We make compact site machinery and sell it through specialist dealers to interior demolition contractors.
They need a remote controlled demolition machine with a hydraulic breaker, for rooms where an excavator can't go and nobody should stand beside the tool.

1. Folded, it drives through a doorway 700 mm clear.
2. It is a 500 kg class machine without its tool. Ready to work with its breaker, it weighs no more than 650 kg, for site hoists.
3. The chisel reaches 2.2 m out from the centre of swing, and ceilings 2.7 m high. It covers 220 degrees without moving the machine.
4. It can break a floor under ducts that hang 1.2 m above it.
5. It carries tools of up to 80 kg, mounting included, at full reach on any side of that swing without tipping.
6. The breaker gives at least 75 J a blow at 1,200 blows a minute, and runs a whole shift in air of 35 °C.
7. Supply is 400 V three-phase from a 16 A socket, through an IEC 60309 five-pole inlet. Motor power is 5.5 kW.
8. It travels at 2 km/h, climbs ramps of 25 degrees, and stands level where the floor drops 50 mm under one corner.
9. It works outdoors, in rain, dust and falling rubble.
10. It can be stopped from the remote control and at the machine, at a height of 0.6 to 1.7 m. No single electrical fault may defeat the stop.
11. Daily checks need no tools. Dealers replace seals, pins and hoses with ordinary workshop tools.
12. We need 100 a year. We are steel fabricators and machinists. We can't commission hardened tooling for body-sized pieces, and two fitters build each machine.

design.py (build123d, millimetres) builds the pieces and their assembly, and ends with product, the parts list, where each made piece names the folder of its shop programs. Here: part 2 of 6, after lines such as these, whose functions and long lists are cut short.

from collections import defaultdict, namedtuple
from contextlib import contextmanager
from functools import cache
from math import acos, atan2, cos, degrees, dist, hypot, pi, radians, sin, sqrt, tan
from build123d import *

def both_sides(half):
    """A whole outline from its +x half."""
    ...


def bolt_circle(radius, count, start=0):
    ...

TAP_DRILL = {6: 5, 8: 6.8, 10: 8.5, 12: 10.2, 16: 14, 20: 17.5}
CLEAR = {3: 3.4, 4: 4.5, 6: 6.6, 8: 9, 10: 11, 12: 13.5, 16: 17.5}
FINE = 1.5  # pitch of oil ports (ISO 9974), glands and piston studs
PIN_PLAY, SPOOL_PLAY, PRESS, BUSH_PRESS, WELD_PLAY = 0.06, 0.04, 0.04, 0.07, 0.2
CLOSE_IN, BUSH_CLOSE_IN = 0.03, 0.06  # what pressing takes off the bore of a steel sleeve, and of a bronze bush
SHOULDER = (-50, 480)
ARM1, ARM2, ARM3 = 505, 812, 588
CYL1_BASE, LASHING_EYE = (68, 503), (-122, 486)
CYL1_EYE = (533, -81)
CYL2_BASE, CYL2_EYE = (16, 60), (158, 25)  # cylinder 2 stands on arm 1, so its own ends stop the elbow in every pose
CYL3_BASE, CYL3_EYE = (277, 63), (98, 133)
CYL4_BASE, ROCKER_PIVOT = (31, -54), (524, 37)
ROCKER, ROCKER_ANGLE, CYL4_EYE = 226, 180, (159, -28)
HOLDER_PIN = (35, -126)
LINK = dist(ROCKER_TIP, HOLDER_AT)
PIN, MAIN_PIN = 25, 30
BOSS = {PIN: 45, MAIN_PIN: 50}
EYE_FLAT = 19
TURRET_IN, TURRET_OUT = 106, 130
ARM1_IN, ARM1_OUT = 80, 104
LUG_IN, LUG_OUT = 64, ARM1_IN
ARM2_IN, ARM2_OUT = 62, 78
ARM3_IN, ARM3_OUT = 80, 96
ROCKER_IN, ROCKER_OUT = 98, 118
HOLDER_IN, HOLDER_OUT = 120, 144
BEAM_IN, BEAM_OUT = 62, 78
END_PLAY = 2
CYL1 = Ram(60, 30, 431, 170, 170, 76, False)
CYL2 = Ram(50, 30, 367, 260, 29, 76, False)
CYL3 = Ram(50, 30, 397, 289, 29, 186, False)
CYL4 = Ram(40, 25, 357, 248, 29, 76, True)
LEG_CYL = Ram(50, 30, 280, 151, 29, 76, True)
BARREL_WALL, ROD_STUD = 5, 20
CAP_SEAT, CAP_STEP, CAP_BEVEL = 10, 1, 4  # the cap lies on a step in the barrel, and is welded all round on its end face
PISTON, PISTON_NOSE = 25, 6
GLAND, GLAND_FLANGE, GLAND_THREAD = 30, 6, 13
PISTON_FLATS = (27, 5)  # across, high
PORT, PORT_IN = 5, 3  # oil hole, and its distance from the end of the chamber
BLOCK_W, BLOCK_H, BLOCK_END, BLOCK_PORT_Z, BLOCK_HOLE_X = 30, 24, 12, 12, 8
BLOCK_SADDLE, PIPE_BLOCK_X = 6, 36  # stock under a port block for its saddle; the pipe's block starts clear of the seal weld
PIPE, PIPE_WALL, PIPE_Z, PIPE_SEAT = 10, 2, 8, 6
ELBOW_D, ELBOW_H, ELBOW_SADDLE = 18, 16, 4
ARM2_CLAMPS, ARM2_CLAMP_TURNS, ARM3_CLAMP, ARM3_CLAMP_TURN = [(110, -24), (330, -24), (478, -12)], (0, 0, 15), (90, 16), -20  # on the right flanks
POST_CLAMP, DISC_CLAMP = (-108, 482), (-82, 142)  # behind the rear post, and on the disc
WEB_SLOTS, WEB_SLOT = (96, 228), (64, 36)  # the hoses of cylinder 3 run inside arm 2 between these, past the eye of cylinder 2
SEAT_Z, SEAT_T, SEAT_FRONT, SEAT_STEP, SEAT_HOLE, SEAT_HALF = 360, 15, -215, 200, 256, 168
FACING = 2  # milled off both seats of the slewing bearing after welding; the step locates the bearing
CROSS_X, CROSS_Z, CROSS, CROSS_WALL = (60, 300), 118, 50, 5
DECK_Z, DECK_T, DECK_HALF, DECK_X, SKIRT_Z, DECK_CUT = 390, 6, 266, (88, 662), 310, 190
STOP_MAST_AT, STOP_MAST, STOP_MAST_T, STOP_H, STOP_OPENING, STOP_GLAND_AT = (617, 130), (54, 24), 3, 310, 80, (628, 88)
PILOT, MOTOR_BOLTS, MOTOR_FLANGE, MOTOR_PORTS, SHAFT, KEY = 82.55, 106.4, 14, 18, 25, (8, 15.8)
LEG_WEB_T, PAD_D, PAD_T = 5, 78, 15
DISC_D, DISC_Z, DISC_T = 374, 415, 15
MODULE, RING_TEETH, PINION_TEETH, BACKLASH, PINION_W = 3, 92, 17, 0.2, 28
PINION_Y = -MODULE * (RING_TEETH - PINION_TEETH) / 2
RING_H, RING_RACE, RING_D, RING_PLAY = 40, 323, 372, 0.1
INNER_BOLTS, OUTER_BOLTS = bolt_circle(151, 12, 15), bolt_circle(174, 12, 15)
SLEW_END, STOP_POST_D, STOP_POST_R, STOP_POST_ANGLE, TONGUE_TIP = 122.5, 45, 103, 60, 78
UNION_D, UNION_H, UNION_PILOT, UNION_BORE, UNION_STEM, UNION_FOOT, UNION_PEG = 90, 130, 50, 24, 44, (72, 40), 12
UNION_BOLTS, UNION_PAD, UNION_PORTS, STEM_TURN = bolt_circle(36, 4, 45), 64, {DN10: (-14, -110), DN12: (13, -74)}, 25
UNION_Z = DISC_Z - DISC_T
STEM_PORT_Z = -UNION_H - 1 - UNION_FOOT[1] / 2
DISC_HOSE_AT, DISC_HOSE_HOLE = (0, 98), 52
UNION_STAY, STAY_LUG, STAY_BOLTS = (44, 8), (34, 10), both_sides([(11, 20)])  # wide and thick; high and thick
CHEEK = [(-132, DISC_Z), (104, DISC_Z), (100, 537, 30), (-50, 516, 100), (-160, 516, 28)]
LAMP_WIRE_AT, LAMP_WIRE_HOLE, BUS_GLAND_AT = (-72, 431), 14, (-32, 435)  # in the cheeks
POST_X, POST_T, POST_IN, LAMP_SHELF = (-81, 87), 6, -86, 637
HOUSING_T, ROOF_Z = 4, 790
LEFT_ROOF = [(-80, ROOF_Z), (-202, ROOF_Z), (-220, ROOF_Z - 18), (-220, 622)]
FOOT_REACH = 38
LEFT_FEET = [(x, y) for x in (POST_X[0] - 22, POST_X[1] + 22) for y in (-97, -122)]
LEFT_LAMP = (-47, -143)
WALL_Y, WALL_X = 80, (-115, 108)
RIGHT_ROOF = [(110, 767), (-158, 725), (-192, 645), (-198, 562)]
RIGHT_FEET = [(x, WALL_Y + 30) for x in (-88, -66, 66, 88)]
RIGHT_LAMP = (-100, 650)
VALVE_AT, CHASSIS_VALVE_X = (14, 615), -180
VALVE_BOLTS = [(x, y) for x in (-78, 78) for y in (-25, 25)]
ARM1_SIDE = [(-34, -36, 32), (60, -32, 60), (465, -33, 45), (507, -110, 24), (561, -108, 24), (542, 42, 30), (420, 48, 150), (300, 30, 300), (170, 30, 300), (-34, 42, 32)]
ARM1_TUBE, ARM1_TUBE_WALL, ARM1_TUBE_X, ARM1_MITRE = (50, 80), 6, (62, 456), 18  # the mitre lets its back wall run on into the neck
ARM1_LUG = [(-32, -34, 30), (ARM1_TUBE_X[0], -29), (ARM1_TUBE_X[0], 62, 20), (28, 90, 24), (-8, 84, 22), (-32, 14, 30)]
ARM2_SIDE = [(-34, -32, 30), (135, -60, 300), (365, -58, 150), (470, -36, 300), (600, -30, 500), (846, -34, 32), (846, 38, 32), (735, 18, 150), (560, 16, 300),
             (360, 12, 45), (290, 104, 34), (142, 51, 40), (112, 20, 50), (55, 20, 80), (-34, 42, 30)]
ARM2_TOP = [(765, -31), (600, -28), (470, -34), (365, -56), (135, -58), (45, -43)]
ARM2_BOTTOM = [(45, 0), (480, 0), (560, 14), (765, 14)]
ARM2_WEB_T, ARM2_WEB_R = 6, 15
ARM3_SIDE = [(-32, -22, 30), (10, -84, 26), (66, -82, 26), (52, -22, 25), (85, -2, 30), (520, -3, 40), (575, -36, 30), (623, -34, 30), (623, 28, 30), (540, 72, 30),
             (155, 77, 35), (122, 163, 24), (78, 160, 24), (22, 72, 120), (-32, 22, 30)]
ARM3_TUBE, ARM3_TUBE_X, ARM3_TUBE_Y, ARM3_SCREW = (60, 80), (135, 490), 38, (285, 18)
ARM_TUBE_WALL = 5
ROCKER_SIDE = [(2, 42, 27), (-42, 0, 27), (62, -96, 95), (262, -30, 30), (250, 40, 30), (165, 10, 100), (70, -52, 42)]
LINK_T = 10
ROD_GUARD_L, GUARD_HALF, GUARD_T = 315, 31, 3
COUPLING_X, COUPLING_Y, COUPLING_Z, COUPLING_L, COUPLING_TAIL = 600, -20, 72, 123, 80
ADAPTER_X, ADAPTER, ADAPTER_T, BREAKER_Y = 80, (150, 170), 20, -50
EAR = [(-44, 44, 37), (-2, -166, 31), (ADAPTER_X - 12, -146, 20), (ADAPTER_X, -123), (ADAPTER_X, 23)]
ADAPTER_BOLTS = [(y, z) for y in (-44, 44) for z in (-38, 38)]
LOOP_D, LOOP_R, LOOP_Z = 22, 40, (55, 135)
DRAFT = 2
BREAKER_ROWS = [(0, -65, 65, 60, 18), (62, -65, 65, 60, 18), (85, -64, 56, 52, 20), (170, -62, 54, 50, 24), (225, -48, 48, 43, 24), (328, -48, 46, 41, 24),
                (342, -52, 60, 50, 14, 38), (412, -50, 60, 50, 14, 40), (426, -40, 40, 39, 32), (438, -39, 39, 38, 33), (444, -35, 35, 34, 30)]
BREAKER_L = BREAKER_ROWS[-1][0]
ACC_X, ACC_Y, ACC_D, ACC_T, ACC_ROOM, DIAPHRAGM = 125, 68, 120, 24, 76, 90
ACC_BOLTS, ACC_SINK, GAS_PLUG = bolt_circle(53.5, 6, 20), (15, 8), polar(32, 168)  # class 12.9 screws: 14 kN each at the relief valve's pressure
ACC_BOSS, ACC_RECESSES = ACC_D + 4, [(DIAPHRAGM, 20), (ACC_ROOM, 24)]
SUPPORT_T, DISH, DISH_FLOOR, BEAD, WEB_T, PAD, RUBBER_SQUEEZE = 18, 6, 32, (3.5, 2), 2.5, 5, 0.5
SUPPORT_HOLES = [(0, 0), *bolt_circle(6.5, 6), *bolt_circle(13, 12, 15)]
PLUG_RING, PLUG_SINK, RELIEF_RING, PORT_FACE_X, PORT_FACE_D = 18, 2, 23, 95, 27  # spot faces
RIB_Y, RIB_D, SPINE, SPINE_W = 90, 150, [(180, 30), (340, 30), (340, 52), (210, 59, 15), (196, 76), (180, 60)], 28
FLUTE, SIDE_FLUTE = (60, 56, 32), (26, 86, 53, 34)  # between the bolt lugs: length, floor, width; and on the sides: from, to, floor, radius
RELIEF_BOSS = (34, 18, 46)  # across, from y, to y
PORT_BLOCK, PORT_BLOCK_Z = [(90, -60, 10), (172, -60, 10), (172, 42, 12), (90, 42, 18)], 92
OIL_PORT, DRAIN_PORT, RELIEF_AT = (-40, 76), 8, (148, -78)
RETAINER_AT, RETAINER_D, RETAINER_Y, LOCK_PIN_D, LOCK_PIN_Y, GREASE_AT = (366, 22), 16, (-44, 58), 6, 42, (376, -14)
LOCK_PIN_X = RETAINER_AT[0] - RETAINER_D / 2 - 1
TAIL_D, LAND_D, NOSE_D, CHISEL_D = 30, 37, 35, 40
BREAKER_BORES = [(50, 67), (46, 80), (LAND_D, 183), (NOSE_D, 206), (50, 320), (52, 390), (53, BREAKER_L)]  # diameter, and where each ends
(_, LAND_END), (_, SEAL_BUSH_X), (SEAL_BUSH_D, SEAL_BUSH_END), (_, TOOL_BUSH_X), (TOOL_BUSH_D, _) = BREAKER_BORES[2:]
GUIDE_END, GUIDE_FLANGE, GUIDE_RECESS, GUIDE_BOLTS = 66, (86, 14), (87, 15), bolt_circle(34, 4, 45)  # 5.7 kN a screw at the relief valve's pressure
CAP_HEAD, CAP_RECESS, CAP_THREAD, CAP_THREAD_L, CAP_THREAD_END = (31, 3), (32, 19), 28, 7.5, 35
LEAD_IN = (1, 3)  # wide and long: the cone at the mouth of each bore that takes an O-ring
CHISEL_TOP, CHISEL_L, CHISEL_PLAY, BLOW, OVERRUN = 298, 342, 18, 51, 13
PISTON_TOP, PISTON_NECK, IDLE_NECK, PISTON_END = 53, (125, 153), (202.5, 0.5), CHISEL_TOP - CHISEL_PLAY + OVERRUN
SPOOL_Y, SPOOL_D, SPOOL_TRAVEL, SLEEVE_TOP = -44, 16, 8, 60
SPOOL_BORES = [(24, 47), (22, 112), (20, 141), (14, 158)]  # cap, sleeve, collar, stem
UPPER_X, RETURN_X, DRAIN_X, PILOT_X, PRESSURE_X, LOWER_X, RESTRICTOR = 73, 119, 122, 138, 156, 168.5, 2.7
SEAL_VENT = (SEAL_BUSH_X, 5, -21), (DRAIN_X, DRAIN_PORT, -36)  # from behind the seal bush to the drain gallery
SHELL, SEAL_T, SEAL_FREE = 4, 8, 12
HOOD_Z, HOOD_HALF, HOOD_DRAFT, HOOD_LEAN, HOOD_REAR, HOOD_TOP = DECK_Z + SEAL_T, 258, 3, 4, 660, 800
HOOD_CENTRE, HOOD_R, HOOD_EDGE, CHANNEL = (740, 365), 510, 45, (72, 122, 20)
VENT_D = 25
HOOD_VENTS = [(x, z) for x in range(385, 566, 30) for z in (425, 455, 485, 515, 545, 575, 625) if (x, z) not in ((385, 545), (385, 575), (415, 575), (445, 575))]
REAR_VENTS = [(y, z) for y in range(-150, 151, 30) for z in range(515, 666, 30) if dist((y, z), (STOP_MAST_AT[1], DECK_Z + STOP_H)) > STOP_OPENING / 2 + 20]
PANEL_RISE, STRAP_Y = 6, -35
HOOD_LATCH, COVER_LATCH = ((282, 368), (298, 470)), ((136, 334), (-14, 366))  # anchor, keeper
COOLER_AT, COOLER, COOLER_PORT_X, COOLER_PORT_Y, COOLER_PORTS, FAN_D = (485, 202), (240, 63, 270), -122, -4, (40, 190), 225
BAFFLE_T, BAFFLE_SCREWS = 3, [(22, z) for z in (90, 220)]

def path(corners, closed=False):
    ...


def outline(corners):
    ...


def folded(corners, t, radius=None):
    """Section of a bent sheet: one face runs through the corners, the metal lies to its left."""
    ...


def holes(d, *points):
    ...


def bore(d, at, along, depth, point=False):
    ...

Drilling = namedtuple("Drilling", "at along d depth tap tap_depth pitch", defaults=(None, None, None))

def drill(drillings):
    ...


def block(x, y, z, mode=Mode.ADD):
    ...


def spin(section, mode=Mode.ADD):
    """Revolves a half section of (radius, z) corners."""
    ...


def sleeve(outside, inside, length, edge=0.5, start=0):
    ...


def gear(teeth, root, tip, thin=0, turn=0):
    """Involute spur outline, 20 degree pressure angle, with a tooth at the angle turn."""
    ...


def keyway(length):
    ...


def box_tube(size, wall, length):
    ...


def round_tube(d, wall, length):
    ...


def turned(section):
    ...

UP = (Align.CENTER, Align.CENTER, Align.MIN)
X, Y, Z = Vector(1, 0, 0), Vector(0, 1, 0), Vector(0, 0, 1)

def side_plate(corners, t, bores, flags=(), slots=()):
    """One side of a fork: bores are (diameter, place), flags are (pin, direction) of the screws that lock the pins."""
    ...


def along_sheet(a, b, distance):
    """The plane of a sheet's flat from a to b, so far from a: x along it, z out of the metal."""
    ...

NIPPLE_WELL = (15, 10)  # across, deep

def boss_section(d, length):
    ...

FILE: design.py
def make_shoulder_boss():
    return turned(boss_section(MAIN_PIN, ARM1_OUT))


def make_second_arm_boss():
    return turned(boss_section(MAIN_PIN, ARM2_OUT))


def make_wrist_boss():
    return turned(boss_section(MAIN_PIN, ROCKER_OUT))


def make_beam_boss():
    return turned(boss_section(PIN, BEAM_OUT))


def make_rocker_boss():
    return turned(boss_section(PIN, ARM3_OUT))


def make_holder_boss():
    return turned(boss_section(PIN, ROCKER_OUT))


def eye(fork):
    with BuildPart() as part:
        spin(boss_section(PIN, fork - END_PLAY))
        split(bisect_by=Plane.YZ.offset(EYE_FLAT), keep=Keep.BOTTOM)
    return part.part


def make_narrow_eye():
    return eye(ARM2_IN)


def make_middle_eye():
    return eye(ARM3_IN)


def make_rocker_eye():
    return eye(ROCKER_IN)


def make_turret_eye():
    return eye(TURRET_IN)


# ================================================================ cylinders: z runs from the base pin toward the rod
def gland_at(ram):
    return ram.floor + PISTON + ram.stroke


def ports(ram):
    """The oil hole under the port block, then the one under the pipe's elbow."""
    ends = ram.floor + PORT_IN + 1, gland_at(ram) - PORT_IN
    return ends[::-1] if ram.reverse else ends


def gland_thread(ram):
    return ram.bore + 4


def barrel_section(ram):
    r, out, thread = ram.bore / 2, ram.bore / 2 + BARREL_WALL, gland_thread(ram) / 2
    start, end, seat = ram.floor - CAP_SEAT, gland_at(ram) + GLAND - GLAND_FLANGE, ram.bore / 2 + CAP_STEP
    return [(r, ram.floor), (seat, ram.floor), (seat, start + CAP_BEVEL), (seat + 1.5, start),
            (out, start), (out, end), (thread, end), (thread, end - GLAND_THREAD - 2), (r, end - GLAND_THREAD - 4)]


def barrel_holes(ram):
    return [Drilling((ram.bore / 2 + BARREL_WALL, 0, z), -X, PORT, 2 * BARREL_WALL) for z in ports(ram)]


def barrel(ram):
    with BuildPart() as part:
        spin(barrel_section(ram))
        drill(barrel_holes(ram))
    return part.part


def cap(ram):
    r = (ram.bore - WELD_PLAY) / 2 + CAP_STEP
    return turned([(0, EYE_FLAT), (r - CAP_BEVEL, EYE_FLAT), (r, EYE_FLAT + CAP_BEVEL), (r, ram.floor - 0.3), (r - 0.3, ram.floor), (0, ram.floor)])


def rod_length(ram):
    return ram.closed - EYE_FLAT - ram.floor - PISTON


def piston_rod(ram):
    """From the piston's shoulder."""
    r, stud, end = (ram.rod - PIN_PLAY) / 2, ROD_STUD / 2, rod_length(ram)
    return turned([(0, 1 - PISTON), (stud - 1.5, 1 - PISTON), (stud, 2.5 - PISTON), (stud, -4), (stud - 1.2, -4), (stud - 1.2, 0), (r - 1, 0), (r, 3), (r, end - 3), (r - 3, end), (0, end)])


PISTON_SEAL, ROD_SEAL, WIPER, GLAND_RING = (11, 17), (12, 18), (22, 27), (1.1, 6.5)  # where each groove starts and ends
SEAL_DEPTH, SEAL_SQUEEZE, RING_DEPTH, WIPER_MOUTH = 4, 0.5, 2.4, 2.5
BACK_UP_T, SCARF_ANGLE, SCARF_GAP = 1.4, 30, 0.2  # a back-up ring shares the groove of the head's O-ring, on the side away from the oil
BACK_UP_Z = GLAND_RING[1] - BACK_UP_T


def piston_section(ram):
    r, (a, b) = (ram.bore - 0.1) / 2, PISTON_SEAL
    groove = ram.bore / 2 - SEAL_DEPTH
    return [(ROD_STUD / 2, 0), (14, 0), (15, 1), (15, PISTON_NOSE), (r - 1, PISTON_NOSE), (r, PISTON_NOSE + 1), (r, a), (groove, a), (groove, b), (r, b),
            (r, PISTON - 3), (r - 2, PISTON), (ROD_STUD / 2, PISTON)]


def piston(ram):
    """Tightened on the rod by its flats; anaerobic compound locks and seals the thread."""
    with BuildPart() as part:
        spin(piston_section(ram))
        for s in (-1, 1):
            block((-20, 20), (s * PISTON_FLATS[0] / 2, s * 20), (0, PISTON_FLATS[1]), Mode.SUBTRACT)
    return part.part


def gland_section(ram):
    pilot, thread, out, r = (ram.bore - 0.1) / 2, gland_thread(ram) / 2, ram.bore / 2 + BARREL_WALL, ram.rod / 2
    seat, ring = GLAND - GLAND_FLANGE, ram.bore / 2 - RING_DEPTH
    grooves = [p for (a, b), rim in ((WIPER, r + WIPER_MOUTH), (ROD_SEAL, r)) for p in ((rim, b), (r + SEAL_DEPTH, b), (r + SEAL_DEPTH, a), (r, a))]
    return [(r + 0.5, 0), (pilot - 0.5, 0), (pilot, 0.5), (pilot, GLAND_RING[0]), (ring, GLAND_RING[0]), (ring, GLAND_RING[1]), (pilot, GLAND_RING[1]),
            (pilot, seat - GLAND_THREAD), (thread, seat - GLAND_THREAD + 2), (thread, seat - 3), (thread - 1.2, seat - 3), (thread - 1.2, seat), (out, seat),
            (out, GLAND - 1.5), (out - 1.5, GLAND), (r + WIPER_MOUTH + 0.5, GLAND), (r + WIPER_MOUTH, GLAND - 0.5), *grooves, (r, 0.5)]


def spanner_holes(ram):
    return [Drilling((*at, GLAND), -Z, 4, 3.5) for at in bolt_circle(ram.bore / 2, 4, 45)]


def gland(ram):
    with BuildPart() as part:
        spin(gland_section(ram))
        drill(spanner_holes(ram))
    return part.part


def pipe_length(ram):
    return abs(ports(ram)[1] - ports(ram)[0]) - (ram.block - BLOCK_HOLE_X) + 2 * PIPE_SEAT - ELBOW_D / 2


BLOCK_HOLES = [Drilling((BLOCK_END, -BLOCK_W / 2, BLOCK_PORT_Z), Y, 12 - FINE, 20, 12, 12, FINE), Drilling((BLOCK_HOLE_X, 0, -BLOCK_SADDLE), Z, PORT, BLOCK_SADDLE + BLOCK_PORT_Z)]
ELBOW_HOLES = [Drilling((-ELBOW_D / 2, 0, PIPE_Z), X, PIPE + 0.1, PIPE_SEAT), Drilling((-ELBOW_D / 2, 0, PIPE_Z), X, PORT - 1, ELBOW_D / 2),
               Drilling((0, 0, -ELBOW_SADDLE), Z, PORT, ELBOW_SADDLE + PIPE_Z + 3)]
BLOCK_BAR = (0, 2 * BLOCK_END), (-BLOCK_W / 2, BLOCK_W / 2), (-BLOCK_SADDLE, BLOCK_H)
ELBOW_BAR = (-ELBOW_D / 2, ELBOW_D / 2), (-ELBOW_H / 2, ELBOW_H / 2), (-ELBOW_SADDLE, ELBOW_H)


def saddled(bar, drillings, ram):
    """A short block over an oil hole. It is hollowed to its barrel, and seal welded all round."""
    skin = ram.bore / 2 + BARREL_WALL
    with BuildPart() as part:
        block(*bar)
        drill(drillings)
        bore(2 * skin, (bar[0][0], 0, -skin), X, bar[0][1] - bar[0][0])
    return part.part


def make_port_block():
    return saddled(BLOCK_BAR, BLOCK_HOLES, CYL2)


def make_large_port_block():
    return saddled(BLOCK_BAR, BLOCK_HOLES, CYL1)


def make_small_port_block():
    return saddled(BLOCK_BAR, BLOCK_HOLES, CYL4)


def make_pipe_elbow():
    return saddled(ELBOW_BAR, ELBOW_HOLES, CYL2)


def make_large_pipe_elbow():
    return saddled(ELBOW_BAR, ELBOW_HOLES, CYL1)


def make_small_pipe_elbow():
    return saddled(ELBOW_BAR, ELBOW_HOLES, CYL4)


def pipe_block_holes(end):
    port = end - BLOCK_END - 5
    return [Drilling((port, BLOCK_W / 2, BLOCK_PORT_Z), -Y, 12 - FINE, 20, 12, 12, FINE), Drilling((end, 0, PIPE_Z), -X, PIPE + 0.1, PIPE_SEAT), Drilling((end, 0, PIPE_Z), -X, PORT, end - port)]


def pipe_block(end):
    """Takes the second hose to the pipe; no oil gets under it."""
    with BuildPart() as part:
        block((PIPE_BLOCK_X, end), (-BLOCK_W / 2, BLOCK_W / 2), (0, BLOCK_H))
        drill(pipe_block_holes(end))
    return part.part


def make_pipe_block():
    return pipe_block(CYL2.block)


def make_long_port_block():
    return pipe_block(CYL3.block)


def make_cylinder_cap():
    return cap(CYL2)


def make_large_cylinder_cap():
    return cap(CYL1)


def make_small_cylinder_cap():
    return cap(CYL4)


def make_piston():
    return piston(CYL2)


def make_large_piston():
    return piston(CYL1)


def make_small_piston():
    return piston(CYL4)


def make_cylinder_head():
    return gland(CYL2)


def make_large_cylinder_head():
    return gland(CYL1)


def make_small_cylinder_head():
    return gland(CYL4)


def make_first_cylinder_barrel():
    return barrel(CYL1)


def make_first_cylinder_rod():
    return piston_rod(CYL1)


def make_first_cylinder_pipe():
    return round_tube(PIPE, PIPE_WALL, pipe_length(CYL1))


def make_second_cylinder_barrel():
    return barrel(CYL2)


def make_second_cylinder_rod():
    return piston_rod(CYL2)


def make_second_cylinder_pipe():
    return round_tube(PIPE, PIPE_WALL, pipe_length(CYL2))


def make_third_cylinder_barrel():
    return barrel(CYL3)


def make_third_cylinder_rod():
    return piston_rod(CYL3)


def make_third_cylinder_pipe():
    return round_tube(PIPE, PIPE_WALL, pipe_length(CYL3))


def make_tilt_cylinder_barrel():
    return barrel(CYL4)


def make_tilt_cylinder_rod():
    return piston_rod(CYL4)


def make_tilt_cylinder_pipe():
    return round_tube(PIPE, PIPE_WALL, pipe_length(CYL4))


def make_leg_cylinder_barrel():
    return barrel(LEG_CYL)


def make_leg_cylinder_rod():
    return piston_rod(LEG_CYL)


def make_leg_cylinder_pipe():
    return round_tube(PIPE, PIPE_WALL, pipe_length(LEG_CYL))


# ================================================================ turret
PILOT_SEAT = 82.6
SLEW_BOLTS = [(s * MOTOR_BOLTS / 2, PINION_Y) for s in (-1, 1)]


def turret_blank():
    with BuildPart() as part:
        with BuildSketch():
            Circle(DISC_D / 2)
            holes(PILOT_SEAT, (0, PINION_Y))
            holes(12, *SLEW_BOLTS)
            holes(8, *LEFT_FEET, *RIGHT_FEET)
            holes(6, DISC_CLAMP)
            holes(UNION_PILOT + 0.3, (0, 0))
            holes(8.5, *UNION_BOLTS)
            holes(DISC_HOSE_HOLE, DISC_HOSE_AT)
        extrude(amount=DISC_T)
        with Locations(*[(x, y, DISC_T) for x, y in OUTER_BOLTS]):
            CounterSinkHole(CLEAR[8] / 2, 9, counter_sink_angle=90)
    return part.part


def make_turret_disc():
    with BuildPart() as part:
        add(turret_blank())
        with BuildSketch():
            Circle(DISC_D / 2)
            holes(RING_RACE, (0, 0))
        extrude(amount=FACING, mode=Mode.SUBTRACT)
    return part.part


STOP_POST_L = DISC_Z - DISC_T - SEAT_Z + SEAT_T - 1


def make_stop_post():
    with BuildPart() as part:
        Cylinder(STOP_POST_D / 2, STOP_POST_L, align=UP)
    return part.part


def make_union_stay():
    """Its fork keeps the union's stem from turning, and leaves it free to float. It unbolts, to let out the valve bank and the tank's cover."""
    (wide, thick), peg, gap = UNION_STAY, UNION_Z + STEM_PORT_Z - CROSS_Z - CROSS / 2, UNION_PEG / 2 + 0.2
    with BuildPart() as part:
        with BuildSketch():
            add(outline(both_sides([(wide / 2, 7), (wide / 2, peg + 20, 4), (gap + 5, peg + 20), (gap, peg + 10), (gap, peg - 12, 5)])))
            holes(CLEAR[8], *STAY_BOLTS)
        extrude(amount=thick)
    return part.part


def make_stay_lug():
    high, thick = STAY_LUG
    with BuildPart() as part:
        with BuildSketch():
            add(outline(both_sides([(UNION_STAY[0] / 2, 0), (UNION_STAY[0] / 2, high, 4)])))
            holes(8, *STAY_BOLTS)
        extrude(amount=thick)
    return part.part


CHEEK_FLAGS = [(SHOULDER, -10), (CYL1_BASE, -110)]


def make_turret_cheek():
    return side_plate(CHEEK, (TURRET_OUT - TURRET_IN) / 2, [(MAIN_PIN, SHOULDER), (PIN, CYL1_BASE), (26, LASHING_EYE), (LAMP_WIRE_HOLE, LAMP_WIRE_AT), (16, BUS_GLAND_AT)], CHEEK_FLAGS)


def make_slew_pinion():
    r = MODULE * PINION_TEETH / 2
    with BuildPart() as part:
        spin(sleeve(2 * (r + MODULE), SHAFT, PINION_W))
        extrude(gear(PINION_TEETH, r - 1.25 * MODULE, r + MODULE + 0.1, BACKLASH), PINION_W, dir=Z, mode=Mode.INTERSECT)
        keyway(PINION_W)
    return part.part


def across(corners, mode=Mode.INTERSECT):
    """Trims a bent sheet to an outline in z and y."""
    extrude(Plane.ZY * outline(corners), 400, both=True, mode=mode)


FRONT_POST = [(POST_X[0] + 50, LAMP_SHELF), (POST_X[0], LAMP_SHELF), (POST_X[0], DISC_Z + POST_T), (POST_X[0] + POST_T - FOOT_REACH, DISC_Z + POST_T)]
REAR_POST = [(POST_X[1] - POST_T + FOOT_REACH, DISC_Z + POST_T), (POST_X[1], DISC_Z + POST_T), (POST_X[1], ROOF_Z - HOUSING_T)]
POST_OUT = -LEFT_ROOF[-1][0] - HOUSING_T


def make_front_post():
    """Its section lies in x and y; z runs to the machine's left."""
    with BuildPart() as part:
        extrude(folded(FRONT_POST, POST_T), POST_OUT, dir=Z)
        across([(-POST_IN, DISC_Z), (132, DISC_Z), (132, DISC_Z + 17), (150, DISC_Z + 22), (166, 557, 10), (POST_OUT, 600, 10), (POST_OUT, LAMP_SHELF), (-POST_IN, LAMP_SHELF)])
        for x, y in LEFT_FEET[:2]:
            bore(CLEAR[8], (x, DISC_Z, -y), Y, POST_T)
        bore(CLEAR[8], (LEFT_LAMP[0], LAMP_SHELF, -LEFT_LAMP[1]), -Y, POST_T)
    return part.part


def make_rear_post():
    with BuildPart() as part:
        extrude(folded(REAR_POST, POST_T), POST_OUT, dir=Z)
        across([(-POST_IN, DISC_Z), (132, DISC_Z), (132, DISC_Z + 17), (152, DISC_Z + 22), (196, 620, 30), (196, 680, 30), (160, 715, 20), (160, ROOF_Z), (-POST_IN, ROOF_Z)])
        for x, y in LEFT_FEET[2:]:
            bore(CLEAR[8], (x, DISC_Z, -y), Y, POST_T)
        bore(6, (POST_X[1], POST_CLAMP[1], -POST_CLAMP[0]), -X, POST_T)
        with BuildSketch(Plane.ZY.offset(-POST_X[1])):
            with Locations((164, 570)):
                SlotOverall(50, 10, rotation=77)
        extrude(amount=POST_T, mode=Mode.SUBTRACT)
    return part.part


def make_lamp_housing():
    """Its section lies in x and y; z runs toward the machine's rear."""
    with BuildPart() as part:
        extrude(folded(LEFT_ROOF, HOUSING_T), 112, both=True)
        across([(-112, ROOF_Z), (-112, ROOF_Z - 26), (-84, LEFT_ROOF[-1][1]), (34, LEFT_ROOF[-1][1], 6), (44, ROOF_Z - 32, 14), (112, ROOF_Z - 28), (112, ROOF_Z)])
        with BuildSketch(Plane.ZY.offset(POST_OUT)):
            with Locations(*[(-16 - 2 * k, 748 - 23 * k) for k in range(5)]):
                RectangleRounded(92, 16, 3)
        extrude(amount=HOUSING_T, mode=Mode.SUBTRACT)
    return part.part


def make_valve_housing():
    """Its section lies in x and y; z runs to the machine's left."""
    inner, outer = -72, -215
    with BuildPart() as part:
        extrude(Plane.XY.offset(outer) * folded(RIGHT_ROOF, HOUSING_T), inner - outer, dir=Z)
        with BuildSketch(along_sheet(*RIGHT_ROOF[:2], 0)):
            add(outline([(-1, -150), (90, -172, 100), (225, -165, 25), (255, outer - 1), (-1, outer - 1)]))  # way for the hoses
        with BuildSketch(along_sheet(*RIGHT_ROOF[1:3], 0)):
            with Locations((44, -146), (72, -146)):
                SlotOverall(116, 16, rotation=90)
        with BuildSketch(along_sheet(*RIGHT_ROOF[2:], 0)):
            for x, length in ((20, 104), (52, 82)):
                with Locations((x, -88 - length / 2)):
                    SlotOverall(length, 16, rotation=90)
            add(outline([(12, outer), (84, -160), (84, outer)]))
        extrude(amount=-HOUSING_T, mode=Mode.SUBTRACT)
    return part.part


def under_roof(x):
    (x0, z0), (x1, z1) = RIGHT_ROOF[:2]
    slope = (z0 - z1) / (x0 - x1)
    return x, z1 + slope * (x - x1) - HOUSING_T * hypot(1, slope)


VALVE_WALL = [(WALL_Y, RIGHT_ROOF[0][1]), (WALL_Y, DISC_Z), (WALL_Y + 42, DISC_Z)]


def make_valve_wall():
    """Its section lies in x and y; z runs toward the machine's rear."""
    front, rear = WALL_X
    with BuildPart() as part:
        extrude(folded(VALVE_WALL, POST_T), -front, both=True)
        across([(-100, DISC_Z), (-52, DISC_Z), (-52, 500, 25), (52, 500, 25), (52, DISC_Z), (100, DISC_Z), (100, 450), (rear, 520), under_roof(rear), under_roof(front), (front, 590), (-100, 540)])
        for x, z in [RIGHT_LAMP] + [(VALVE_AT[0] + x, VALVE_AT[1] + z) for x, z in VALVE_BOLTS]:
            bore(CLEAR[8], (WALL_Y, z, x), X, POST_T)
        for x, y in RIGHT_FEET:
            bore(CLEAR[8], (y, DISC_Z, x), Y, POST_T)
    return part.part


# ================================================================ arms
ARM1_FLAGS = [((ARM1, 0), 170), (CYL1_EYE, 110)]
LUG_FLAG = (CYL2_BASE, -10)
ARM2_FLAGS = [(CYL2_EYE, 20), (CYL3_BASE, -110)]
ARM3_FLAGS = [((0, 0), 45), (CYL3_EYE, -100), (CYL4_BASE, 145)]
ROCKER_FLAGS = [((0, 0), -50), (CYL4_EYE, -150), ((ROCKER, 0), 175)]
EAR_FLAGS = [((0, 0), -40), (HOLDER_PIN, 70)]


def make_first_arm_side():
    return side_plate(ARM1_SIDE, (ARM1_OUT - ARM1_IN) / 2, [(BOSS[MAIN_PIN] + WELD_PLAY, (0, 0)), (MAIN_PIN, (ARM1, 0)), (PIN, CYL1_EYE)], ARM1_FLAGS)


def make_first_arm_tube():
    length = ARM1_TUBE_X[1] - ARM1_TUBE_X[0]
    with BuildPart() as part:
        add(box_tube(ARM1_TUBE, ARM1_TUBE_WALL, length + ARM1_TUBE[0]))
        split(bisect_by=Plane.XY.offset(length).rotated((0, ARM1_MITRE, 0)), keep=Keep.BOTTOM)
    return part.part


def make_first_arm_lug():
    """Lies on the inside of a side plate, round the shoulder boss, and carries the base of cylinder 2."""
    return side_plate(ARM1_LUG, (LUG_OUT - LUG_IN) / 2, [(BOSS[MAIN_PIN] + WELD_PLAY, (0, 0)), (PIN, CYL2_BASE)], [LUG_FLAG])


def second_arm_side(flags, clamps=()):
    seat = BOSS[MAIN_PIN] + WELD_PLAY
    return side_plate(ARM2_SIDE, (ARM2_OUT - ARM2_IN) / 2, [(seat, (0, 0)), (seat, (ARM2, 0)), (PIN, CYL2_EYE), (PIN, CYL3_BASE), *[(6, at) for at in clamps]], flags, [((406, -19), (52, 26))])


def make_second_arm_left_side():
    return second_arm_side([])


def make_second_arm_right_side():
    return second_arm_side(ARM2_FLAGS, ARM2_CLAMPS)


def make_second_arm_top():
    with BuildPart() as part:
        extrude(folded(ARM2_TOP[::-1], ARM2_WEB_T, ARM2_WEB_R), ARM2_IN / 2, both=True)
    return part.part

def make_second_arm_bottom():
    with BuildPart() as part:
        extrude(folded(ARM2_BOTTOM[::-1], ARM2_WEB_T, ARM2_WEB_R), ARM2_IN / 2, both=True)
        with BuildSketch(Plane.XZ):
            with Locations(*[(x, 0) for x in WEB_SLOTS]):
                SlotOverall(*WEB_SLOT)
        extrude(amount=ARM2_WEB_T, mode=Mode.SUBTRACT)
    return part.part


def third_arm_side(flags, screw):
    return side_plate(ARM3_SIDE, (ARM3_OUT - ARM3_IN) / 2,
                      [(MAIN_PIN, (0, 0)), (PIN, CYL3_EYE), (PIN, CYL4_BASE), (BOSS[PIN] + WELD_PLAY, ROCKER_PIVOT), (BOSS[MAIN_PIN] + WELD_PLAY, (ARM3, 0)), screw], flags)


def make_third_arm_left_side():
    return third_arm_side([], (8, ARM3_SCREW))


def make_third_arm_right_side():
    return third_arm_side(ARM3_FLAGS, (6, ARM3_CLAMP))


def make_third_arm_tube():
    return box_tube(ARM3_TUBE, ARM_TUBE_WALL, ARM3_TUBE_X[1] - ARM3_TUBE_X[0])


COUPLING_GUARD = [(0, 37), (0, -34), (120, -34)]


def make_coupling_guard():
    half = COUPLING_Z - ARM2_OUT / 2
    with BuildPart() as part:
        extrude(folded(COUPLING_GUARD, LEG_WEB_T), half, both=True)
        extrude(Plane.XZ * outline([(0, -half), (120, -half, 22), (120, half, 22), (0, half)]), 50, both=True, mode=Mode.INTERSECT)
        bore(21, (0, 0, 0), X, LEG_WEB_T)
    return part.part


def make_rocker():
    return side_plate(ROCKER_SIDE, (ROCKER_OUT - ROCKER_IN) / 2, [(PIN, at) for at, _ in ROCKER_FLAGS], ROCKER_FLAGS)


def make_link_plate():
    with BuildPart() as part:
        with BuildSketch():
            Rectangle(LINK, 36, align=(Align.MIN, Align.CENTER))
            holes(BOSS[PIN], (0, 0), (LINK, 0))
        extrude(amount=LINK_T)
    return part.part


LINK_IN = 76


def make_link_web():
    with BuildPart() as part:
        with BuildSketch():
            Rectangle(round(LINK) - BOSS[PIN] - 6, LINK_IN)
            holes(16, (0, 0))
        extrude(amount=6)
    return part.part


GUARD_PAD, GUARD_SCREWS, GUARD_START = (44, 30, 8), both_sides([(11, 17)]), -7
GUARD_BACK = BOSS[PIN] / 2 + GUARD_PAD[2] + GUARD_T
ROD_GUARD = [(-17, -GUARD_HALF), (GUARD_BACK, -GUARD_HALF), (GUARD_BACK, GUARD_HALF), (-17, GUARD_HALF)]


def make_rod_guard():
    """z runs from the rod's eye toward the barrel."""
    edge, flanks = ROD_GUARD[0][0], GUARD_START + GUARD_PAD[1]
    with BuildPart() as part:
        extrude(Plane.XY.offset(GUARD_START) * folded(ROD_GUARD, GUARD_T), ROD_GUARD_L - GUARD_START, dir=Z)
        extrude(Plane.XZ * outline([(12, GUARD_START), (12, flanks), (edge, 110), (edge, GUARD_START)]), GUARD_HALF, both=True, mode=Mode.SUBTRACT)
        for s in (-1, 1):
            block((edge, GUARD_BACK), (s * GUARD_PAD[0] / 2, s * GUARD_HALF), (GUARD_START, flanks), Mode.SUBTRACT)
        bore(9, (GUARD_BACK, 0, ROD_GUARD_L - 35), -X, GUARD_T)
        for y, z in GUARD_SCREWS:
            bore(CLEAR[6], (GUARD_BACK, y, GUARD_START + z), -X, GUARD_T)
    return part.part


def make_guard_pad():
    """Welded on the rod's eye; the rod guard is bolted to it."""
    with BuildPart() as part:
        with BuildSketch():
            Rectangle(*GUARD_PAD[:2], align=(Align.CENTER, Align.MIN))
            holes(6, *GUARD_SCREWS)
        extrude(amount=GUARD_PAD[2])
    return part.part


# ================================================================ tool holder and breaker
def make_holder_ear():
    return side_plate(EAR, (HOLDER_OUT - HOLDER_IN) / 2, [(MAIN_PIN, (0, 0)), (PIN, HOLDER_PIN)], EAR_FLAGS)


def make_adapter_plate():
    with BuildPart() as part:
        with BuildSketch():
            RectangleRounded(*ADAPTER, 4)
            holes(CLEAR[16], *ADAPTER_BOLTS)
            holes(12, (0, 0))  # breather for the room over the piston's tail
        extrude(amount=ADAPTER_T)
    return part.part


def hoop(d, wall, half, height, radius):
    with BuildPart() as part:
        with BuildSketch(Plane((half, 0, 0), z_dir=Y)) as section:
            Circle(d / 2)
            if wall:
                holes(d - 2 * wall, (0, 0))
        sweep(section.sketch, path(both_sides([(half, 0), (half, height, radius)])))
    return part.part


LOOP = (LOOP_D, 0, (ADAPTER[0] + LOOP_D) / 2, LOOP_Z[1] - LOOP_Z[0], LOOP_R)


def make_hose_loop():
    return hoop(*LOOP)


def breaker_section(x, y0, y1, half, radius, belly=None):
    lean, belly = half * tan(radians(DRAFT)), belly or radius
    return Plane.YZ.offset(x) * outline([(y1, 0), (y1 - lean, half, radius), (y0 + lean, half, belly), (y0, 0), (y0 + lean, -half, belly), (y1 - lean, -half, radius)])


def breaker_casting():
    """x runs from the top face to the nose, y toward the accumulator; the mould parts at z = 0."""
    r = RIB_D / 2
    with BuildPart() as rib:
        revolve(Pos(ACC_X, 0) * outline([(0, 30), (r - 16, 30), (r, 62, 10), (r, RIB_Y, 9), (0, RIB_Y)]), Axis((ACC_X, 0, 0), Y))
        extrude(outline([(ACC_X + 10, 20), (ACC_X + 90, 20), (ACC_X + 90, 100), (ACC_X + 45, 100)]), r, both=True, taper=DRAFT, mode=Mode.INTERSECT)
    (x, z), (wide, low, high), lean = RELIEF_AT, RELIEF_BOSS, PORT_BLOCK_Z * tan(radians(DRAFT))
    with BuildPart() as boss:
        extrude(Plane.XZ * Pos(x, 0) * outline(both_sides([(wide / 2 + lean, 0), (wide / 2, z - wide / 2, wide / 2 - 1)])), high, dir=Y)
        extrude(Plane.YZ * outline([(low, 0), (high, 0), (high - lean, z - wide), (low + lean, z - wide)]), BREAKER_L, dir=X, mode=Mode.INTERSECT)
    with BuildPart() as part:
        loft([breaker_section(*row) for row in BREAKER_ROWS], ruled=True)
        revolve(Pos(ACC_X, 0) * outline([(0, 10), (46, 10), (ACC_BOSS / 2, 44, 10), (ACC_BOSS / 2, ACC_Y), (0, ACC_Y)]), Axis((ACC_X, 0, 0), Y))
        add(rib.part)
        extrude(outline(SPINE), SPINE_W / 2, both=True, taper=DRAFT)
        extrude(outline(PORT_BLOCK), PORT_BLOCK_Z, both=True, taper=DRAFT)
        fillet([e for face in (part.faces().sort_by(Axis.Z)[k] for k in (0, -1)) for e in face.edges()], 5)
        add(boss.part)
        start, end, floor, radius = SIDE_FLUTE
        for z in (floor + radius, -floor - radius):
            revolve(Pos(0, 0, z) * outline([(start - radius, 0), (start - radius, radius, radius - 1), (end, radius), (end, 0)]), Axis((0, 0, z), X), mode=Mode.SUBTRACT)
    return part.part


# plugged mouths of the oil ways: on the belly (x, y, thread, pitch), and on the port blocks (x, y, side)
BELLY_PLUGS = [(UPPER_X, -66, 12, FINE), (PILOT_X, -63.5, 8, 1), (LOWER_X, -62, 8, 1)]
SIDE_PLUGS = [(RETURN_X, SPOOL_Y, -1), (DRAIN_X, DRAIN_PORT, -1), (RETURN_X, SPOOL_Y, 1), (PRESSURE_X, SPOOL_Y, -1), (PRESSURE_X, SPOOL_Y, 1)]
GREASE_SEAT = (GREASE_AT[0], 60 - NIPPLE_WELL[1], GREASE_AT[1])
# flat seats: their middle, the way that they face, and their diameter
SPOT_FACES = [*[((PORT_FACE_X, y, s * OIL_PORT[1]), -X, PORT_FACE_D) for y, s in ((OIL_PORT[0], 1), (OIL_PORT[0], -1), (DRAIN_PORT, -1))],
              ((RELIEF_AT[0], PORT_BLOCK[2][1] - 6, RELIEF_AT[1]), Y, RELIEF_RING), (GREASE_SEAT, Y, NIPPLE_WELL[0]),
              ((RETAINER_AT[0], RETAINER_Y[1] - 1, RETAINER_AT[1]), Y, RETAINER_D + 4), *[((LOCK_PIN_X, LOCK_PIN_Y, s * 46), s * Z, 2 * LOCK_PIN_D) for s in (-1, 1)],
              *[((x, y, s * (PORT_BLOCK_Z - PLUG_SINK)), s * Z, PLUG_RING) for x, y, s in SIDE_PLUGS]]
# bores that an O-ring is pushed into: the middle of the mouth, the way in, and the diameter
RING_MOUTHS = [((GUIDE_RECESS[1], 0, 0), X, BREAKER_BORES[0][0]), ((SEAL_BUSH_END, 0, 0), -X, SEAL_BUSH_D), ((CAP_THREAD_END, SPOOL_Y, 0), X, SPOOL_BORES[0][0])]
CAP_TAP = Drilling((CAP_RECESS[1], SPOOL_Y, 0), X, CAP_THREAD - FINE, CAP_THREAD_END - CAP_RECESS[1], CAP_THREAD, CAP_THREAD_END - CAP_RECESS[1] - 2 * FINE, FINE)


def breaker_holes():
    port_x, port_y, gallery = PORT_FACE_X, PORT_BLOCK[2][1], 12 - FINE
    found = [Drilling((ACC_X + a, ACC_Y, -b), -Y, TAP_DRILL[8], 22, 8, 17) for a, b in ACC_BOLTS]
    found += [Drilling((0, y, z), X, TAP_DRILL[16], 34, 16, 29) for y, z in ADAPTER_BOLTS]
    found += [Drilling((GUIDE_RECESS[1], y, z), X, TAP_DRILL[8], 21, 8, 17) for y, z in GUIDE_BOLTS]
    # the deep ends of the two bores
    chamber_end, stem_end = BREAKER_BORES[1][1], SPOOL_BORES[3][1]
    found += [Drilling((SEAL_BUSH_END, 0, 0), -X, SEAL_BUSH_D - 0.5, SEAL_BUSH_END - SEAL_BUSH_X), Drilling((chamber_end, 0, 0), X, LAND_D - 0.5, LAND_END - chamber_end),
              Drilling((stem_end, SPOOL_Y, 0), X, 9, LOWER_X + 3 - stem_end)]
    vent = Vector(SEAL_VENT[1]) - Vector(SEAL_VENT[0])
    found += [Drilling(Vector(SEAL_VENT[0]) - vent.normalized(), vent.normalized(), 6, round(vent.length) - 2)]
    # hose ports: pressure, return, drain
    found += [Drilling((port_x, y, s * OIL_PORT[1]), X, 16 - FINE, depth, 16, 15, FINE) for y, s, depth in ((OIL_PORT[0], 1, 58), (OIL_PORT[0], -1, 26), (DRAIN_PORT, -1, 48))]
    # the relief valve's seat and its gallery
    found += [Drilling((RELIEF_AT[0], port_y, RELIEF_AT[1]), -Y, gallery, 88), Drilling((RELIEF_AT[0], port_y, RELIEF_AT[1]), -Y, 20 - FINE, 44, 20, 24, FINE)]
    # cross galleries: return, drain, the accumulator's, and pressure right through the spool's bore
    found += [Drilling((x, y, s * PORT_BLOCK_Z), -s * Z, gallery, depth, 12, 13, FINE) for (x, y, s), depth in zip(SIDE_PLUGS, (74, 64, 66, 90, 90))]
    # from the belly through the spool's bore: upper chamber, pilot, lower chamber
    found += [Drilling((x, y - 3, 0), Y, d - pitch, depth, d, tap, pitch) for (x, y, d, pitch), depth, tap in zip(BELLY_PLUGS, (53, 25, 53), (19, 19, 21))]
    return found + [Drilling((RETURN_X, SPOOL_Y, -18), Z, RESTRICTOR, 12), Drilling((DRAIN_X, DRAIN_PORT, -28), Z, 5, 16), Drilling((PILOT_X, SPOOL_Y + 8, 0), Y, 5, 22),
                    Drilling((RETURN_X, ACC_Y - ACC_RECESSES[1][1], 30), -Y, gallery, 86),  # accumulator: it ends in its cross gallery
                    Drilling((RETAINER_AT[0], 62, RETAINER_AT[1]), -Y, RETAINER_D, 118), *[Drilling((LOCK_PIN_X, LOCK_PIN_Y, s * 52), -s * Z, LOCK_PIN_D, 54 - s * RETAINER_AT[1]) for s in (-1, 1)],
                    Drilling(GREASE_SEAT, -Y, TAP_DRILL[8], 36, 8, 12)]


def make_breaker_body():
    with BuildPart() as part:
        add(breaker_casting())
        for y, bores in ((0, BREAKER_BORES), (SPOOL_Y, SPOOL_BORES)):
            for (d, end), (_, start) in zip(bores, [(0, 0), *bores]):
                bore(d, (start, y, 0), X, end - start)
        for y, (d, depth) in ((0, GUIDE_RECESS), (SPOOL_Y, CAP_RECESS)):
            bore(d, (0, y, 0), X, depth)
        bore(CAP_TAP.d, CAP_TAP.at, X, CAP_TAP.depth)
        bore(CAP_TAP.tap, CAP_TAP.at, X, CAP_TAP.tap_depth)
        for at, inward, d in RING_MOUTHS:
            with Locations(Plane(at, z_dir=inward)):
                Cone(d / 2 + LEAD_IN[0], d / 2, LEAD_IN[1], align=UP, mode=Mode.SUBTRACT)
        bore(ACC_BOSS + 1, (ACC_X, ACC_Y, 0), Y, RIB_Y - ACC_Y)
        for d, depth in ACC_RECESSES:
            bore(d, (ACC_X, ACC_Y, 0), -Y, depth)
        with BuildSketch(Plane((0, FLUTE[1], 0), x_dir=X, z_dir=Y)):
            RectangleRounded(2 * FLUTE[0], FLUTE[2], 10)
        extrude(amount=20, mode=Mode.SUBTRACT)
        for at, out, d in SPOT_FACES:
            bore(d, at, out, 12)
        drill(breaker_holes())
    return part.part


ACC_SECTION = [(ACC_ROOM / 2, 0), (ACC_D / 2 - 0.5, 0), (ACC_D / 2, 0.5), (ACC_D / 2, ACC_T - 4), (ACC_D / 2 - 4, ACC_T), (0, ACC_T), (0, 12), (24, 12), (30, 2.5)]
GAS_WAY = [Drilling((*GAS_PLUG, ACC_T), -Z, 12 - FINE, 17, 12, 12.5, FINE), Drilling((*GAS_PLUG, ACC_T - 17), -Z, 2, 9)]


def make_accumulator_cover():
    """Its room begins as a shallow cone, on which the diaphragm rolls."""
    with BuildPart() as part:
        spin(ACC_SECTION)
        with Locations(*[(x, y, ACC_T) for x, y in ACC_BOLTS]):
            CounterBoreHole(CLEAR[8] / 2, ACC_SINK[0] / 2, ACC_SINK[1])
        bore(PLUG_RING, (*GAS_PLUG, ACC_T), -Z, 1)
        drill(GAS_WAY)
    return part.part


def make_diaphragm():
    """Moulded as a cup, so that it flexes and doesn't stretch. z = 0 is the support's rim; it is drawn free."""
    r, room, floor, (wide, high) = DIAPHRAGM / 2, ACC_ROOM / 2, DISH_FLOOR / 2, BEAD
    return turned([(0, -DISH), (floor, -DISH), (room, 0), (r - wide, 0), (r - wide, -high - 0.3, 1), (r, -high - 0.3, 1), (r, WEB_T, 1), (room, WEB_T, 10), (floor + 4, PAD - DISH - 1.4, 4),
                   (floor, PAD - DISH, 4), (0, PAD - DISH)])


SUPPORT_SECTION = [*sleeve(DIAPHRAGM + PRESS, 0, SUPPORT_T, start=-SUPPORT_T)[:2], ((DIAPHRAGM + PRESS) / 2, -BEAD[1]), (DIAPHRAGM / 2 - BEAD[0], -BEAD[1]), (DIAPHRAGM / 2 - BEAD[0], -0.5),
                   (DIAPHRAGM / 2 - BEAD[0] - 0.5, 0), (ACC_ROOM / 2, 0), (DISH_FLOOR / 2, -DISH), (0, -DISH), (0, -SUPPORT_T)]


def make_diaphragm_support():
    """It is pressed in, which leaves no gap for the bead to creep into."""
    with BuildPart() as part:
        spin(SUPPORT_SECTION)
        with Locations(*[(x, y, -DISH) for x, y in SUPPORT_HOLES]):
            Hole(1.5)
    return part.part


def groove(radius, floor, start, width):
    return [(radius, start), (floor, start), (floor, start + width), (radius, start + width)]


def gasketed(bore_d, fit, length, ring_at):
    """Outside of an insert, with the groove for its O-ring."""
    skin = sleeve(bore_d + fit, 0, length)
    return [*skin[:2], *groove(skin[1][0], bore_d / 2 - RING_DEPTH, ring_at - 2, 4), *skin[2:4]]


GUIDE_RING, TAIL_SEAL, BUSH_RING, NOSE_SEALS, CAP_RING = 46, 57, 28, (6, 16), 41


def guide_section():
    (d, _), (wide, thick), seat, r = BREAKER_BORES[0], GUIDE_FLANGE, GUIDE_RECESS[1], TAIL_D / 2
    top, skin = seat - thick, gasketed(d, -SPOOL_PLAY, GUIDE_END, GUIDE_RING)[2:]
    return [*sleeve(wide, 0, thick, start=top)[:4], (skin[0][0], seat), *skin, (r + 0.5, GUIDE_END), (r, GUIDE_END - 0.5), *groove(r, r + SEAL_DEPTH, TAIL_SEAL, 6)[::-1], (r, top + 0.5), (r + 0.5, top)]


def make_piston_guide():
    """The breaker's lid: its flange is screwed to the floor of a recess, clear of the adapter plate."""
    with BuildPart() as part:
        spin(guide_section())
        with Locations(*[Pos(x, y, GUIDE_RECESS[1] - GUIDE_FLANGE[1]) * FLIP for x, y in GUIDE_BOLTS]):
            CounterBoreHole(CLEAR[8] / 2, ACC_SINK[0] / 2, ACC_SINK[1])
    return part.part


def make_seal_bush():
    """Seals the piston's nose, guides the chisel's top, and takes the feed force on its shoulder. A puller hooks behind its inner end."""
    r, wide, shoulder, length = (NOSE_D + CLOSE_IN) / 2, CHISEL_D / 2, CHISEL_TOP - CHISEL_PLAY - SEAL_BUSH_X, SEAL_BUSH_END - SEAL_BUSH_X
    grooves = [p for start in NOSE_SEALS for p in groove(r, NOSE_D / 2 + SEAL_DEPTH, start, 6)]
    return turned([*gasketed(SEAL_BUSH_D, PRESS, length, BUSH_RING), (wide + 1, length), (wide, length - 1), (wide, shoulder), (r, shoulder), *grooves[::-1], (r, 0.5), (r + 0.5, 0)])


def make_impact_piston():
    tail, land, nose = ((d - PIN_PLAY) / 2 for d in (TAIL_D, LAND_D, NOSE_D))
    top, (a, b), (idle, shallow) = GUIDE_END + BLOW, PISTON_NECK, IDLE_NECK
    return turned([(0, PISTON_TOP), (tail - 1, PISTON_TOP), (tail, PISTON_TOP + 2), (tail, top), (land, top), *groove(land, land - 2, a, b - a), (land, LAND_END), (nose - shallow, LAND_END),
                   (nose - shallow, idle), (nose, idle), (nose, PISTON_END - 3), (nose - 1.5, PISTON_END), (0, PISTON_END)])


def make_control_spool():
    """Pressure passes through it; its top is wider than its stem, so it stays down until the pilot lifts its collar. Its neck opens 3 to return, or 3 to pressure."""
    _, (_, sleeve_end), (collar, step), (stem, _) = SPOOL_BORES
    land, collar, stem = ((d - SPOOL_PLAY) / 2 for d in (SPOOL_D, collar, stem))
    top, neck, stop = SLEEVE_TOP - 3, SLEEVE_TOP + SPOOL_TRAVEL - 3, sleeve_end + SPOOL_TRAVEL
    return turned([(4.5, top), (land - 0.6, top), (land, top + 1), *groove(land, land - 2, neck, sleeve_end + 3 - neck), (land, stop), (9, stop), (9, step - 11), (collar, step - 11),
                   (collar, step - 5.5), (collar - 0.5, step - 5), (8.5, step - 5), (8.5, step), (stem, step), (stem, step + 11), (stem - 0.7, step + 12), (4.5, step + 12)])


SLEEVE_BORE = SPOOL_D + CLOSE_IN
SLEEVE_SECTION = sleeve(SPOOL_BORES[1][0] + PRESS, SLEEVE_BORE, SPOOL_BORES[1][1] - SLEEVE_TOP, start=SLEEVE_TOP)[:4] + [
    (SLEEVE_BORE / 2, SPOOL_BORES[1][1]), (SLEEVE_BORE / 2, SLEEVE_TOP + 0.5), (SLEEVE_BORE / 2 + 0.5, SLEEVE_TOP)]
SLEEVE_PORT = Drilling((0, -SPOOL_BORES[1][0] / 2 - 1, UPPER_X), Y, 12 - FINE, SPOOL_BORES[1][0] + 2)


def make_spool_sleeve():
    """Pressed in with its port on the gallery to the upper chamber."""
    with BuildPart() as part:
        spin(SLEEVE_SECTION)
        drill([SLEEVE_PORT])
    return part.part


CAP_TOP, CAP_END = CAP_RECESS[1] - CAP_HEAD[1], SPOOL_BORES[0][1] - 2
CAP_SPANNER_HOLES = [Drilling((*at, CAP_TOP), Z, 5, 5) for at in bolt_circle(8, 2)]


def spool_cap_section():
    (head, thick), seat, r = CAP_HEAD, CAP_RECESS[1], CAP_THREAD / 2
    pilot, run_out = gasketed(SPOOL_BORES[0][0], -0.1, CAP_END, CAP_RING)[2:], seat + 3 + CAP_THREAD_L
    return [(0, CAP_TOP), *sleeve(head, 0, thick, start=CAP_TOP)[:2], (head / 2, seat), (r - 1.2, seat), (r - 1.2, seat + 3), (r, seat + 3), (r, run_out), (pilot[0][0], run_out + 2), *pilot, (0, CAP_END)]


def make_spool_cap():
    """Screwed into the body; the piston guide's flange overlaps its head, so it can't back out."""
    with BuildPart() as part:
        spin(spool_cap_section())
        drill(CAP_SPANNER_HOLES)
    return part.part


def make_tool_bush():
    return turned(sleeve(TOOL_BUSH_D + BUSH_PRESS, CHISEL_D, BREAKER_L - TOOL_BUSH_X, 1))


CHISEL_SECTION = [(0, 0), (CHISEL_D / 2 - 1, 0), (CHISEL_D / 2 - 0.15, 2), (CHISEL_D / 2 - 0.15, CHISEL_L - 70), (3, CHISEL_L), (0, CHISEL_L)]
NOTCH = (RETAINER_AT[0] - CHISEL_TOP + 0.1, RETAINER_AT[0] - CHISEL_TOP + CHISEL_PLAY + 2, RETAINER_AT[1] - 8.2)  # centres of its round ends, and its floor


def make_chisel():
    with BuildPart() as part:
        spin(CHISEL_SECTION)
        with BuildSketch(Plane.XZ):
            with Locations((NOTCH[2] + RETAINER_D / 2, sum(NOTCH[:2]) / 2)):
                SlotCenterToCenter(NOTCH[1] - NOTCH[0], RETAINER_D, rotation=90)
        extrude(amount=CHISEL_D, both=True, mode=Mode.SUBTRACT)
    return part.part


def make_retainer_bar():
    """With the lock pin knocked out of its groove, it slides out and frees the chisel."""
    bar = sleeve(RETAINER_D - 0.1, 0, RETAINER_Y[1] - RETAINER_Y[0], 1)
    return turned([*bar[:2], *groove(bar[1][0], RETAINER_AT[0] - LOCK_PIN_X - LOCK_PIN_D / 2 - 0.1, LOCK_PIN_Y - RETAINER_Y[0] - LOCK_PIN_D / 2, LOCK_PIN_D), *bar[2:]])


# ================================================================ covers and guard frame
def hood_side(side, inset=0):
    """The plane of the hood's left (-1) or right (1) side: x as the machine's, y from the floor, z toward the left."""
    lean = radians(HOOD_DRAFT)
    plane = Plane((0, side * HOOD_HALF, HOOD_Z), x_dir=X, z_dir=(0, -cos(lean), -side * sin(lean)))
    return Plane(plane.from_local_coords((0, -HOOD_Z, side * inset)), x_dir=X, z_dir=plane.z_dir)


def hood_back(z, inset=0):
    return HOOD_REAR - inset - (z - HOOD_Z) * tan(radians(HOOD_LEAN)), z


@cache
def hood_body(inset=0, bottom=HOOD_Z):
    """The hood as a solid, or with inset the room inside it."""
    (cx, cz), r, top = HOOD_CENTRE, HOOD_R - inset, HOOD_TOP - inset
    front = lambda z: (cx - sqrt(r * r - (z - cz) ** 2), z)
    floor, brim, depth = CHANNEL
    shift = inset * depth / (brim - floor) / 2
    with BuildPart() as part:
        with BuildSketch(Plane.XZ) as profile:
            with BuildLine():
                Polyline(front(top), hood_back(top, inset), hood_back(bottom, inset), front(bottom))
                ThreePointArc(front(bottom), front(600), front(top))
            make_face()
            fillet(profile.vertices().group_by(Axis.Y)[-1].sort_by(Axis.X)[-1], 85 - inset)
            fillet(profile.vertices().group_by(Axis.Y)[-1].sort_by(Axis.X)[0], 160 - inset)
        extrude(amount=HOOD_HALF + 10, both=True)
        split(bisect_by=hood_side(-1, inset), keep=Keep.BOTTOM)
        split(bisect_by=hood_side(1, inset), keep=Keep.TOP)
        sides = part.faces().sort_by(Axis.Y)
        fillet([e for face in (sides[0], sides[-1]) for e in face.edges() if e.center().Z > bottom + 1], HOOD_EDGE - inset)
        # the channel in which the first arm rests
        channel = both_sides([(floor + shift, r - depth, 30 + inset), (2 * brim - floor + shift, r + depth)])
        revolve(Plane((cx, 0, cz), x_dir=Y, z_dir=Z) * outline(channel), Axis((cx, 0, cz), Y), 90, mode=Mode.SUBTRACT)
        # the raised panel on each side
        for side in (-1, 1):
            loft([hood_side(side, inset - rise) * outline([(308 - grow, 370), (385 - grow, 592 + grow, 190 + grow), (590 + grow, 592 + grow, 20 + grow), (600 + grow, 370)])
                  for rise, grow in ((-1, 11 - 0.3 * inset), (PANEL_RISE, -0.3 * inset))], ruled=True)
        split(bisect_by=Plane.XY.offset(bottom))
    return part.part


def hood_holes():
    found = [Drilling(hood_side(1, -PANEL_RISE).from_local_coords(at), hood_side(1).z_dir, VENT_D, 4 * SHELL) for at in HOOD_VENTS]
    found += [Drilling((hood_back(z)[0] + 1, y, z), -X, VENT_D, 3 * SHELL) for y, z in REAR_VENTS]
    found += [Drilling((hood_back(DECK_Z + STOP_H)[0] + 3, STOP_MAST_AT[1], DECK_Z + STOP_H), -X, STOP_OPENING, 4 * SHELL)]
    return found + [Drilling((HOOD_LATCH[1][0], s * HOOD_HALF, HOOD_LATCH[1][1]), -s * Y, CLEAR[6], 3 * SHELL) for s in (-1, 1)]


def make_hood():
    with BuildPart() as part:
        add(hood_body())
        add(hood_body(SHELL, HOOD_Z - 10), mode=Mode.SUBTRACT)
        for d in {hole.d for hole in hood_holes()}:
            with Locations(*[Plane(hole.at, z_dir=hole.along) for hole in hood_holes() if hole.d == d]):
                Cylinder(d / 2, 8 * SHELL, mode=Mode.SUBTRACT)
    return part.part


BAFFLE = [(-COOLER[0] / 2, 14), (-COOLER[0] / 2, COOLER[2] + 5), (COOLER[0] / 2 + BAFFLE_T, COOLER[2] + 5)]
BAFFLE_EDGE = [(14, BAFFLE[0][1]), (48, BAFFLE[0][1]), (32, COOLER[2] - 10)]  # from the cooler's middle; 3 clear of the hood


def baffle_outline(top):
    return [*BAFFLE_EDGE, (BAFFLE_EDGE[2][0], top), (BAFFLE_EDGE[0][0], top)]


def make_cooler_baffle():
    """Closes the gap between the cooler and the hood, so that its hot air leaves. Its section lies in x and y; z runs to the machine's left."""
    with BuildPart() as part:
        extrude(folded(BAFFLE, BAFFLE_T), COOLER[1], dir=-Z)
        across([(-y, z) for y, z in baffle_outline(COOLER[2] + 10)])
        for y, z in BAFFLE_SCREWS:
            bore(CLEAR[6], (BAFFLE[0][0], z, -y), -X, BAFFLE_T)
    return part.part


def make_baffle_end():
    with BuildPart() as part:
        with BuildSketch():
            add(outline(baffle_outline(BAFFLE[1][1])))
            holes(CLEAR[6], *BAFFLE_SCREWS)
        extrude(amount=BAFFLE_T)
    return part.part


SEAL_EDGES = (1, -14)


def seal_line(grow):
    """The hood's rim, grown outward; outside, it takes in the raised panels."""
    front, (floor, brim, depth), side, edge = HOOD_CENTRE[0] - HOOD_R - grow, CHANNEL, HOOD_HALF + grow + (PANEL_RISE - 1) * (grow > 0), HOOD_EDGE + grow
    return [(x, y, r) for y, x, r in both_sides([(floor - grow / 5, front + depth, 30), (brim - grow / 5, front, 30), (side, front, edge), (side, HOOD_REAR + grow, edge)])]


def make_hood_seal():
    with BuildPart() as part:
        with BuildSketch():
            add(outline(seal_line(SEAL_EDGES[0])))
            add(outline(seal_line(SEAL_EDGES[1])), mode=Mode.SUBTRACT)
        extrude(amount=SEAL_FREE)
    return part.part
